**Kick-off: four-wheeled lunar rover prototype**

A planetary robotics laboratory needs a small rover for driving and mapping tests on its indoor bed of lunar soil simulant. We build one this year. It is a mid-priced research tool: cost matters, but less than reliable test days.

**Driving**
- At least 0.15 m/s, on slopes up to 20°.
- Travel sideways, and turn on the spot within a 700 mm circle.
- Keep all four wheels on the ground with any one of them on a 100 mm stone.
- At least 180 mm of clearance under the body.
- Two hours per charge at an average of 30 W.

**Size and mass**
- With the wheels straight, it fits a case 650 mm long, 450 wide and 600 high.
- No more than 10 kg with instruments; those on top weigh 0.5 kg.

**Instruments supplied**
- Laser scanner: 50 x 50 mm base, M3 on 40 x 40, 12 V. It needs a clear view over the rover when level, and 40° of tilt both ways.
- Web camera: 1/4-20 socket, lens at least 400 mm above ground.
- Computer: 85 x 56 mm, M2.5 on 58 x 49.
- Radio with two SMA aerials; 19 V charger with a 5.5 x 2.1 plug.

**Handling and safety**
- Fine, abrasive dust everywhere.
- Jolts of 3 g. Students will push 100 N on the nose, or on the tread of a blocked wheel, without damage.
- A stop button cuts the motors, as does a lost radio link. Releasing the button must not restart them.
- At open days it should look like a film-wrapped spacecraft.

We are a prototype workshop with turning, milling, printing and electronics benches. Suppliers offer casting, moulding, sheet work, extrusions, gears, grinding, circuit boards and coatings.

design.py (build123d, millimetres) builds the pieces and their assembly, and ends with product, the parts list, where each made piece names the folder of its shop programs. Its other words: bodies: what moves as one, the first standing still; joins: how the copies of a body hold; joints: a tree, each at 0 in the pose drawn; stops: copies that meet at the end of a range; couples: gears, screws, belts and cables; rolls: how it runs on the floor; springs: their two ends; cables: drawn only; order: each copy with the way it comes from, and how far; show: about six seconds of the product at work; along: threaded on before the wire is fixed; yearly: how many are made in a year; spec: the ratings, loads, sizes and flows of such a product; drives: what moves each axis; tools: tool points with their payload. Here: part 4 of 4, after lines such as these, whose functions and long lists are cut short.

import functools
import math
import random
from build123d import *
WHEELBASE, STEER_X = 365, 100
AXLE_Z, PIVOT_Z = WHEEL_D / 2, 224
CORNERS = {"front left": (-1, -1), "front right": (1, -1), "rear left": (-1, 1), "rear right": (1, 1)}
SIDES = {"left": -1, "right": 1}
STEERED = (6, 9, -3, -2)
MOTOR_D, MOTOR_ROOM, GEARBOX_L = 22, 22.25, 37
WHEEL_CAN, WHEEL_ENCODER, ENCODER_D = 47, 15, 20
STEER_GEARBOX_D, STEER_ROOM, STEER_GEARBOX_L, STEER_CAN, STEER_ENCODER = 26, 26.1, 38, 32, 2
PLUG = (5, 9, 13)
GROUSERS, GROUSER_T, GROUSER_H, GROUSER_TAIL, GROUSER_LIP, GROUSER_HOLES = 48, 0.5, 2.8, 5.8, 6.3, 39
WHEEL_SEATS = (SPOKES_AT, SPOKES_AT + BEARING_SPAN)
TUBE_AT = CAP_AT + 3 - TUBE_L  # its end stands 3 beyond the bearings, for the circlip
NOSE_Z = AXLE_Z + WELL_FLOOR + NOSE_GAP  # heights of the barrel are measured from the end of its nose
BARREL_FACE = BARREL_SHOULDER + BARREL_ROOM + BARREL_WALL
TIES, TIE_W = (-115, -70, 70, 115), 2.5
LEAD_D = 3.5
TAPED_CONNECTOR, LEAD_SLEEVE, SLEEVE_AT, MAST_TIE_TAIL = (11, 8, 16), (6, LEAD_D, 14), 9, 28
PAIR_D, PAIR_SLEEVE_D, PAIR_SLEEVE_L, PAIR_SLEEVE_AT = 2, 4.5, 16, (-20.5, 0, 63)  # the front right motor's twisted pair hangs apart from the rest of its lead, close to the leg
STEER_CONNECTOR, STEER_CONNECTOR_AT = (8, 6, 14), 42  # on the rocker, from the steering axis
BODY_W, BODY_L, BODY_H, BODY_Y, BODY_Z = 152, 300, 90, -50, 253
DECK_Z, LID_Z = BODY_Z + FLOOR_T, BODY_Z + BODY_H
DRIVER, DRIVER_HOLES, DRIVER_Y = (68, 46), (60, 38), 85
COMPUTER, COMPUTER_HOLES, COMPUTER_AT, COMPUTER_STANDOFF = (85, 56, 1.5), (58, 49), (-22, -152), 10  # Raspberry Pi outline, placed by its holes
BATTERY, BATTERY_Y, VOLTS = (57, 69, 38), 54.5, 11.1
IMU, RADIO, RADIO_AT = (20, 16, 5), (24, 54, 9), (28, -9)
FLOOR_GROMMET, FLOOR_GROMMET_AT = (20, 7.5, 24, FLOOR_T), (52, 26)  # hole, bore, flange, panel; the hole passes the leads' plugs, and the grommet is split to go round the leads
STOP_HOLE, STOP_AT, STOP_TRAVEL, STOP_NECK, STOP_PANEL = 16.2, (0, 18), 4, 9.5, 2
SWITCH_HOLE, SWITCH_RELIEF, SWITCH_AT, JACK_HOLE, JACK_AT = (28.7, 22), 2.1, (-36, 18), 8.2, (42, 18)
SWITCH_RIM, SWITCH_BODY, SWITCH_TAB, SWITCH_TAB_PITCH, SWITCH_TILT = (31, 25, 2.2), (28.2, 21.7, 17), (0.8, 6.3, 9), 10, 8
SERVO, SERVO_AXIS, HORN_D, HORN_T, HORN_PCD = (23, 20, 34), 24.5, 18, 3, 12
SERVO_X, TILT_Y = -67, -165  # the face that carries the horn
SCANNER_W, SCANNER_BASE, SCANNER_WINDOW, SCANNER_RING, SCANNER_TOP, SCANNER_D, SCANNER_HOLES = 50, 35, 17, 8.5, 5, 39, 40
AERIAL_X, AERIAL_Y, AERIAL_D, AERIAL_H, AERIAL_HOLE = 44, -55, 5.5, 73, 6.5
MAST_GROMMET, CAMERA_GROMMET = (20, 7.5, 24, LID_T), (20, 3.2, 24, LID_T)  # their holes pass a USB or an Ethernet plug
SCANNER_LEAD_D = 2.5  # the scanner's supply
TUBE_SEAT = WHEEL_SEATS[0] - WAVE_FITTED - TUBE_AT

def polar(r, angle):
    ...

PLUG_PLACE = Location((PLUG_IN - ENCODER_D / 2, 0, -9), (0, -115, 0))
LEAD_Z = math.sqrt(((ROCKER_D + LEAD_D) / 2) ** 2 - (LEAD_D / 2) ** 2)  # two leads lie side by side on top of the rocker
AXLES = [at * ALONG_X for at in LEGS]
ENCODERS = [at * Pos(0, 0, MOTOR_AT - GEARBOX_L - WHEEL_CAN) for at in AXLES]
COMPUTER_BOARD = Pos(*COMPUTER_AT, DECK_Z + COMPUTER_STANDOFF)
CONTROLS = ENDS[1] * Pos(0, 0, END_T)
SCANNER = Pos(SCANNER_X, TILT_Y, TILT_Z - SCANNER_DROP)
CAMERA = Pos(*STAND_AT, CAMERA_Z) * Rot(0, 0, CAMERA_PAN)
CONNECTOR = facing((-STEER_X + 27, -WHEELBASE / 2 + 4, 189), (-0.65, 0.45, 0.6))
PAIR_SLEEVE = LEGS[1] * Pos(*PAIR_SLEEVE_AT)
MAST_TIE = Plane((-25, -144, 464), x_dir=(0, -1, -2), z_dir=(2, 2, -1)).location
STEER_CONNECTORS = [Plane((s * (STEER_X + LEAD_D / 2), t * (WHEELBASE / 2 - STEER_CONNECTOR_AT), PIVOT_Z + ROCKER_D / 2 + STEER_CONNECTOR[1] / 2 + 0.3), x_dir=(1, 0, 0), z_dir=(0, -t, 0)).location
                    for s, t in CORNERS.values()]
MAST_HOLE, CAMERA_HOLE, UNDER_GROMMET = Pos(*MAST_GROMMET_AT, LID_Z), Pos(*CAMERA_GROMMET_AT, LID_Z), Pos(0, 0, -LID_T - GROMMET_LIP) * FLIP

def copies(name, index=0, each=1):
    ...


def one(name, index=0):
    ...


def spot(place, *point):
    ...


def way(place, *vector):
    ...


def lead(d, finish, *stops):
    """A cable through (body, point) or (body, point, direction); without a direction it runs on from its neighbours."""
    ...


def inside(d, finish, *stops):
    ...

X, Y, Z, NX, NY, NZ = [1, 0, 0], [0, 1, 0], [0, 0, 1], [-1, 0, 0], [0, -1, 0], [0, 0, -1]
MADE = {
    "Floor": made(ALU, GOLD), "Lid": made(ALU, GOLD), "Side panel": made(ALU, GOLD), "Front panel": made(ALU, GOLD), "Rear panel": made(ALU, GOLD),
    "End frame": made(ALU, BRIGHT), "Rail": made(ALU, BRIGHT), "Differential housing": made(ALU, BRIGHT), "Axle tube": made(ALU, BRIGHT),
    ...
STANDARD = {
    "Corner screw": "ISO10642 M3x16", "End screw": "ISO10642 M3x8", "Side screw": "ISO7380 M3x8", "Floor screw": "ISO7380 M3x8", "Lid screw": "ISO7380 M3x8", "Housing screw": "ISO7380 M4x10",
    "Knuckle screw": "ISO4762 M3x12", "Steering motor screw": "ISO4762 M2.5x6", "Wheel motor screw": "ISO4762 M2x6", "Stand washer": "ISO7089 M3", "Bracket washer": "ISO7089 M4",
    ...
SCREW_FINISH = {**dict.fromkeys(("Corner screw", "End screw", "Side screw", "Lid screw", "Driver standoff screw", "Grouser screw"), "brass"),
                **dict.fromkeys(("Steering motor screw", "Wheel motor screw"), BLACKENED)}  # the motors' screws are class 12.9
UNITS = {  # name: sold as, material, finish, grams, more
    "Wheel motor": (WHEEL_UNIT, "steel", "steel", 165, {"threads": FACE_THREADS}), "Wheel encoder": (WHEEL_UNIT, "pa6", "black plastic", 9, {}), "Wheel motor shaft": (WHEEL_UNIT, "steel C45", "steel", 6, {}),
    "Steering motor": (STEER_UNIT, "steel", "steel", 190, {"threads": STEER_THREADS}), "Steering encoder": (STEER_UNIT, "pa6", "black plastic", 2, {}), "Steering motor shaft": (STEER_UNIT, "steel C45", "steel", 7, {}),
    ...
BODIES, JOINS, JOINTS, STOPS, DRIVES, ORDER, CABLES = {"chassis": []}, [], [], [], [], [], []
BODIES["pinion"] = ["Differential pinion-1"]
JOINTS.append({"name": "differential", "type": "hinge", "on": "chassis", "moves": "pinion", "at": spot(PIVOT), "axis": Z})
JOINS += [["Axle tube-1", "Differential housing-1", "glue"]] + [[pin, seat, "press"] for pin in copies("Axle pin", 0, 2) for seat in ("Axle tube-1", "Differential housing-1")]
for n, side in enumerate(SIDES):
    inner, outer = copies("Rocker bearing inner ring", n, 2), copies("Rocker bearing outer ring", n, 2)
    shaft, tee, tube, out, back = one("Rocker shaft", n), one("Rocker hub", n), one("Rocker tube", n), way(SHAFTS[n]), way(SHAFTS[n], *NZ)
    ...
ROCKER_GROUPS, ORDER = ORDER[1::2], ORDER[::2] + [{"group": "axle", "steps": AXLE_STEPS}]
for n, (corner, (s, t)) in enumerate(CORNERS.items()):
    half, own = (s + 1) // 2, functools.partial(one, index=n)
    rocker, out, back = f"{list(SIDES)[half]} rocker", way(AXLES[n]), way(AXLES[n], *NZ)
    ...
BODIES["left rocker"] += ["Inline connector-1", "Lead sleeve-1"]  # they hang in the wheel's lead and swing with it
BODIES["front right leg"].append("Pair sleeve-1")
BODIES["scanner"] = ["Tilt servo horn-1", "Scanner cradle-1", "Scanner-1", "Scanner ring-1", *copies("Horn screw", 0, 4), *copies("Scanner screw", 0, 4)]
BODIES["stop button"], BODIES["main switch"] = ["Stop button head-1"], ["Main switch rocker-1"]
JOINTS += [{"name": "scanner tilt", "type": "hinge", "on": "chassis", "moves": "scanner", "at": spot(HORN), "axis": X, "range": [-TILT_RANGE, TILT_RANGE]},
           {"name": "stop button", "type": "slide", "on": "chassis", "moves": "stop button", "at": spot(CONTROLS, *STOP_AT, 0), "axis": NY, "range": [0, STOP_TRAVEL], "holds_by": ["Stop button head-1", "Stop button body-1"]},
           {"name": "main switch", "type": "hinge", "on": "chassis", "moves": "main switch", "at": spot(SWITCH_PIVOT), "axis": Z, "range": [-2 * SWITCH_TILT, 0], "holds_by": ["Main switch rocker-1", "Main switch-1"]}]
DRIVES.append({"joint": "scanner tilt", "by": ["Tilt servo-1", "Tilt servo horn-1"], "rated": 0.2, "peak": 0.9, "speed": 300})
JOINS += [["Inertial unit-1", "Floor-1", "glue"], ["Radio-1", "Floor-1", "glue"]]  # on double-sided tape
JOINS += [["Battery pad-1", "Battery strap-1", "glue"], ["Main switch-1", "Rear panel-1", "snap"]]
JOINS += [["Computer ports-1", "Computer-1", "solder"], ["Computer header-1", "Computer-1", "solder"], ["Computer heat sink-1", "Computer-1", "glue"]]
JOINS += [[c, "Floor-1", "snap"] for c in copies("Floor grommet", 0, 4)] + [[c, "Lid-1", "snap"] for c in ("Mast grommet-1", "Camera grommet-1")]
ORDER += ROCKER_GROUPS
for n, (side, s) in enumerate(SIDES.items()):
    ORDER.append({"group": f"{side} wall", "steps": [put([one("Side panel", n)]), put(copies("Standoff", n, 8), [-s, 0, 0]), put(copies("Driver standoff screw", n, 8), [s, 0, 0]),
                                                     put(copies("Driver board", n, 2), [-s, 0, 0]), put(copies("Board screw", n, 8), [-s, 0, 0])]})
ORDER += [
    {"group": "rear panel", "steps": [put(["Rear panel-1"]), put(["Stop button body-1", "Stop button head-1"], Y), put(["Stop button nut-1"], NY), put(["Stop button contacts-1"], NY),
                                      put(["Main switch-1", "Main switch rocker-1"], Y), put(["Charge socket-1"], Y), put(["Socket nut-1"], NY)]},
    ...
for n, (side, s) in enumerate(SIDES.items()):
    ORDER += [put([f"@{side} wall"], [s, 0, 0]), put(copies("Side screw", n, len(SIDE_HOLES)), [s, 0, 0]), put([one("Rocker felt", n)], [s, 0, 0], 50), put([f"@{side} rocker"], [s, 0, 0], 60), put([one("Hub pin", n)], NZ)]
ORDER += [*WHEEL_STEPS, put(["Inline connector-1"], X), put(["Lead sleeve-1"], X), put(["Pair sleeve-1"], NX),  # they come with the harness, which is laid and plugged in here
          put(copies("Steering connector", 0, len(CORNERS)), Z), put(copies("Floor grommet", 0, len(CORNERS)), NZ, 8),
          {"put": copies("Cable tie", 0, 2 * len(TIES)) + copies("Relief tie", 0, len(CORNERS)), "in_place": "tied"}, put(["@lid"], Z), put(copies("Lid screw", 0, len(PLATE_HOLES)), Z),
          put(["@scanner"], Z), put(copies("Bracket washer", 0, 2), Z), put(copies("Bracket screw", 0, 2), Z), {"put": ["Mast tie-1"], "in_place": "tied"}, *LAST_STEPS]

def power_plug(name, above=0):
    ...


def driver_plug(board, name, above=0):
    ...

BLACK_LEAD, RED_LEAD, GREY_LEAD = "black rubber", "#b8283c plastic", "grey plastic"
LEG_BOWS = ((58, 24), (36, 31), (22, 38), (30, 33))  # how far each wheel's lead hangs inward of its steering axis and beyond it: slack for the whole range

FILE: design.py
for n, (corner, (s, t)) in enumerate(CORNERS.items()):
    rocker, leg_body, board = f"{list(SIDES)[(s + 1) // 2]} rocker", f"{corner} leg", s + 1 + (t + 1) // 2
    plug, inward = ENCODERS[n] * PLUG_PLACE, [0, -t, 0]

    def on_rocker(inboard, along, z):
        return [s * (STEER_X - inboard), t * (WHEELBASE / 2 - along), z]

    def to_driver(name, lane):
        x, y, top, end = FLOOR_GROMMET_AT[0], FLOOR_GROMMET_AT[1] + lane * 1.8, PIVOT_Z + LEAD_Z, driver_plug(board, name)
        across = STEER_X - lane * LEAD_D / 2
        run = [(rocker, [s * across, t * tie, top], inward) for tie in TIES[:1:-1]]
        stops = [([s * (x + 34 - 1.5 * lane), t * (y + 16), top - 2], [-s, -0.8 * t, -0.6]), ([s * (x + 15), t * (y + 5), top - 11], [-s, -0.4 * t, 0]),  # it sags, for the rocker's range
                 ([s * x, t * y, BODY_Z - 8], Z), ([s * x, t * y, DECK_Z + 5], Z)]
        far = t * (end[1] - BODY_Y) > DRIVER_Y
        if t < 0 and far:
            stops += [([s * (x + 3), -y - 30, 301 - 4 * lane], NY), ([s * 50, end[1] + 30, 306], NY), ([s * 43, end[1] + 3, 294], [0, -0.4, -1])]
        elif t < 0:
            stops += [([s * (x - 3), -y - 30, 301 - 4 * lane], NY), ([s * 42, end[1] + 17, 289], [0, -1, -0.5])]
        elif far:
            stops += [([s * 56, y + 2, 277], [0, 0.3, 1]), ([s * 56, y + 6, 296], Z), ([s * 47.5, end[1] - 7.5, 308], [-0.75 * s, 0.66, 0]), ([s * 38, end[1], 296], NZ)]
        else:
            stops += [([s * 47, y - 1, 275], [-0.5 * s, -0.3, 1]), ([s * 41, end[1] - 10, 291], [0, -0.8, 0.8]), ([s * 41, end[1] - 23, 312], Z), ([s * 41, end[1] - 11.5, 323.5], Y), ([s * 41, end[1], 312], NZ), ([s * 41, end[1], 296], NZ)]
        run += [("chassis", *stop) for stop in stops]
        return run + [("chassis", driver_plug(board, name, 9), [s, 0, 0]), ("chassis", end, [s, 0, 0])]

    loop = [(rocker, spot(CONNECTOR, 0, 0, -SLEEVE_AT - LEAD_SLEEVE[2]), way(CONNECTOR)), (rocker, spot(CONNECTOR, 0, 0, 9), way(CONNECTOR))] if n == 0 else [(rocker, on_rocker(24, 7, 190))]
    CABLES += [lead(LEAD_D, "#3a2018 rubber" if n == 0 else BLACK_LEAD, (leg_body, spot(plug, 0, 0, PLUG[2]), way(plug)), (leg_body, on_rocker(LEG_BOWS[n][0], -LEG_BOWS[n][1], 152), Z), *loop,
                    (rocker, on_rocker(18, 24, 214)), (rocker, on_rocker(12, 46, 233)), *to_driver("wheel", 1)),
               lead(LEAD_D, BLACK_LEAD, (rocker, on_rocker(0, MOTOR_D / 2 + LEAD_D / 2, NOSE_Z + BARREL_FACE + STEER_GEARBOX_L + STEER_CAN), NZ), (rocker, on_rocker(-1, 24, 240.5), [0, -t, -0.3]),
                    *[(rocker, spot(STEER_CONNECTORS[n], 0, 0, end * STEER_CONNECTOR[2] / 2), inward) for end in (-1, 1)], *to_driver("steering", -1))]
    if corner == "front right":  # the motor's two cores leave the sheath under the foil
        CABLES.append(lead(PAIR_D, "#6a2c30 plastic", (leg_body, spot(ENCODERS[n], -ENCODER_D / 2, 0, -1), Z), (leg_body, spot(PAIR_SLEEVE, 1, 0, -35), Z), (leg_body, spot(PAIR_SLEEVE), Z),
                           (leg_body, spot(PAIR_SLEEVE, 0, 0, PAIR_SLEEVE_L), Z), (rocker, on_rocker(20, -13, 192), Z), (rocker, on_rocker(19, 2, 201), inward), (rocker, on_rocker(18, 24, 214), [0, -t, 1])))
    start, end = power_plug(corner), driver_plug(board, "supply")
    over = [([s * 37, start[1] - 4, 293], [-0.5 * s, -0.4, 0.8]), ([s * 34, end[1] + 22, 313], [0.1 * s, -1, 0.4])] if t < 0 else [([s * 43, start[1] + 22, 302], [-0.2 * s, 1, 0.4]), ([s * 33, end[1] - 24, end[2] - 2], Y)]
    CABLES.append(inside(4.5, GREY_LEAD, (start, Z), (power_plug(corner, 6), Z), *over, (driver_plug(board, "supply", 12), [s, 0, 0]), (end, [s, 0, 0])))

HEADER, PORTS = spot(COMPUTER_BOARD, 0, COMPUTER_HOLES[1] / 2, COMPUTER[2] + 2.5), COMPUTER_BOARD * Pos(52.5, 0, COMPUTER[2])
STOP_TABS, SWITCH_TABS, JACK_TABS = spot(CONTROLS, STOP_AT[0] + 4.4, STOP_AT[1] + 6.6, -34), spot(CONTROLS, SWITCH_AT[0] + SWITCH_TAB_PITCH / 2, SWITCH_AT[1], -SWITCH_BODY[2] - SWITCH_TAB[2]), spot(CONTROLS, *JACK_AT, -13)
ON_RADIO = Pos(*RADIO_AT, DECK_Z + RADIO[2])
SERVO_WAY, DATA_WAY, SCANNER_WAY = ([(spot(MAST_HOLE, *polar((MAST_GROMMET[1] - d) / 2, angle), z), NZ) for z in (3, -8)] for d, angle in ((LEAD_D, 55), (LEAD_D, 185), (SCANNER_LEAD_D, 300)))
CABLES += [
    inside(5, RED_LEAD, ([-18, BATTERY_Y - BATTERY[1] / 2, 284], NY), ([-24, -5, 293],), ([-32, -28, 300], [-0.4, -1, 0]), (power_plug("battery", 14), NZ), (power_plug("battery"), NZ)),
    inside(2, GREY_LEAD, ([-12, BATTERY_Y - BATTERY[1] / 2, 284], NY), ([-11, -20, 290],), ([-12, -52, 296], [-0.2, -1, 0]), (power_plug("thermistor", 14), NZ), (power_plug("thermistor"), NZ)),
    inside(5, RED_LEAD, (SWITCH_TABS, NY), ([24, 40, 314],), ([-4, -18, 310],), (power_plug("switch", 18), NZ), (power_plug("switch"), NZ)),
    inside(3, BLACK_LEAD, (JACK_TABS, NY), ([-26, 40, 322],), ([-22, -20, 320],), (power_plug("charge", 22), NZ), (power_plug("charge"), NZ)),
    inside(3, "yellow plastic", (STOP_TABS, NY), ([0, 20, 328],), ([11, -25, 318],), (power_plug("stop", 22), NZ), (power_plug("stop"), NZ)),
    inside(4.5, GREY_LEAD, (power_plug("computer"), Z), ([-19.5, -111, 290], Z), ([-29, -121.5, 304], [-0.67, -0.74, 0]), ([-38.5, -132, 290], NZ), ([HEADER[0] - 14, *HEADER[1:]], NZ)),
    inside(2.5, GREY_LEAD, ([0, -IMU[1] / 2, DECK_Z + 3], NY), ([4, -24, 278], Z), ([7, -45, 303], NY), ([0, -110, 301], NY), ([HEADER[0] + 15, HEADER[1], 284], NZ), ([HEADER[0] + 15, *HEADER[1:]], NZ)),
    inside(3, BLACK_LEAD, (spot(ON_RADIO, -8, -10, 0), Z), ([20, -40, 318], NY), ([26, -105, 312],), (spot(PORTS, 12, 19, 22), NZ), (spot(PORTS, 2, 19, 12), NX), (spot(PORTS, -2, 19, 12), NX)),
    inside(2, GREY_LEAD, (spot(ON_RADIO, -5, -22, 0), Z), ([19, -46, 294],), ([13, -96, 309], NY), ([-4, -108, 310], NX), ([-22, -88, 312], [-0.5, 1, 0]), ([-40, -68, 320],), ([-AERIAL_X, AERIAL_Y, LID_Z - 8], Z)),
    inside(2, GREY_LEAD, (spot(ON_RADIO, 5, -22, 0), Z), ([31, -31, 296],), ([29, -62, 320],), ([36, -98, 328], NY), ([45, -108, 328], X), ([53, -96, 328], Y), ([46, -68, 325], [-0.2, 1, 0]), ([AERIAL_X, AERIAL_Y, LID_Z - 8], Z)),
    inside(3, BLACK_LEAD, (spot(CAMERA, 12, 11, 20), way(CAMERA, *Y)), ([60, -138, 440], NZ), ([54, -130, 400], NZ), ([57, -126, 368], NZ), (spot(CAMERA_HOLE, 0, 0, 3), NZ), (spot(CAMERA_HOLE, 0, 0, -8), NZ),
           ([40, -125, 324], NX), ([2, -128, 324], NX), ([-16, -146, 320], NY), ([4, -164, 316], X), ([30, -156, 312],), (spot(PORTS, 11, 1, 24), NZ), (spot(PORTS, 0, 1, 12), NX), (spot(PORTS, -2, 1, 12), NX)),
    inside(LEAD_D, RED_LEAD, ([SERVO_X + SERVO[0], TILT_Y + 4, 465], X), (spot(MAST_TIE), way(MAST_TIE)), ([-6, -121, 441], NZ), ([-20, -110, 392],), *SERVO_WAY,
           ([-20, -97, 323], Y), ([-14, -50, 332], Y), ([10, -12, 333], X), ([29, -28, 322],), (power_plug("servo", 26), NZ), (power_plug("servo"), NZ)),
    lead(SCANNER_LEAD_D, BLACK_LEAD, ("scanner", spot(SCANNER, 16, SCANNER_W / 2, 14), Y),
         *[("chassis", *stop) for stop in (([-66, -112, 463], X), ([-37, -112, 456],), ([-20.5, -114.5, 428], NZ), ([-23, -114, 388],), *SCANNER_WAY,
                                           ([-11, -114, 323], X), ([4, -96, 324], Y), ([2, -70, 324], Y), ([-2, -57, 311], NZ), ([-4, -72, 297], NY), (power_plug("scanner", 14), NZ), (power_plug("scanner"), NZ))]),
    lead(LEAD_D, BLACK_LEAD, ("scanner", spot(SCANNER, 6, SCANNER_W / 2, 10), Y), ("chassis", [-70, -106, 458], X), ("chassis", [-38, -107, 454]), ("chassis", [-21, -110, 428], NZ), ("chassis", [-24.5, -110, 388]),
         *[("chassis", *stop) for stop in DATA_WAY], ("chassis", [-26, -123, 323], NY), ("chassis", [-36, -162, 323], NY), ("chassis", [-14, -184, 316], X), ("chassis", [30, -182, 310], X),
         ("chassis", spot(PORTS, 18, -17.5, 19), NZ), ("chassis", spot(PORTS, 6, -17.5, 7), NX), ("chassis", spot(PORTS, 0, -17.5, 7), NX)),
]

SPOT_TURN = round(math.degrees(math.atan2(WHEELBASE / 2, STEER_X)))


def steered(angles):
    return {f"{corner} steering": a - now for corner, a, now in zip(CORNERS, angles, STEERED)}


product = {
    "name": "Four-wheeled lunar rover prototype",
    "yearly": 1,
    "pieces": {**{name: {"folder": name.lower().replace(" ", "_"), **what} for name, what in MADE.items()},
               **{name: {"bought": size, **({"finish": SCREW_FINISH.get(name, "stainless steel")} if "screw" in name else {})} for name, size in STANDARD.items()},
               **{name: {"bought": sold, "material": material, "finish": finish, "grams": grams, **more} for name, (sold, material, finish, grams, more) in UNITS.items()}},
    "bodies": BODIES,
    "joins": JOINS,
    "joints": JOINTS,
    "stops": STOPS,
    "couples": [{"follows": "differential", "drive": "left rocker", "ratio": 1, "between": ["Differential pinion-1", "Side gear-1"]},
                {"follows": "right rocker", "drive": "differential", "ratio": -1, "between": ["Side gear-2", "Differential pinion-1"]}],
    "springs": [{"copy": one("Wave washer", n), **{end: [f"{corner} leg", spot(AXLES[n], 0, 0, z)] for end, z in (("from", TUBE_AT + TUBE_SEAT), ("to", WHEEL_SEATS[0]))}}
                for n, corner in enumerate(CORNERS)],  # seated on the tube's collar and on the inner ring
    "drives": DRIVES,
    "tools": [{"on": "Lid-1", "at": [0, 0, LID_Z], "payload_kg": 0.5}],
    "rolls": {"along": NY, "wheels": [[f"{corner} wheel", *copies("Grouser", n, GROUSERS)] for n, corner in enumerate(CORNERS)]},
    "cables": CABLES,
    "order": ORDER,
    "show": [{"move": {**steered((0, 0, 0, 0)), "scanner tilt": 30}, "seconds": 0.6},
             {"move": {"roll": 300, "scanner tilt": -30}, "seconds": 1.6},
             {"move": {"left rocker": 8, "scanner tilt": 20}, "seconds": 0.7},
             {"move": {"left rocker": -8}, "seconds": 0.9},
             {"move": {"left rocker": 0, **steered((SPOT_TURN, -SPOT_TURN, -SPOT_TURN, SPOT_TURN)), "scanner tilt": 0}, "seconds": 1.3},
             {"move": steered((0, 0, 0, 0)), "seconds": 1.3},
             {"move": {"roll": 0}, "seconds": 1.5}],
    "spec": {"grams": 9000, "volts": VOLTS, "watts": 30, "run_hours": 2,
             "loads": [{"on": "Front panel-1", "newtons": 100, "way": NZ, "at": [0, BODY_Y - BODY_L / 2, LID_Z]}]},  # a hand on the nose
}
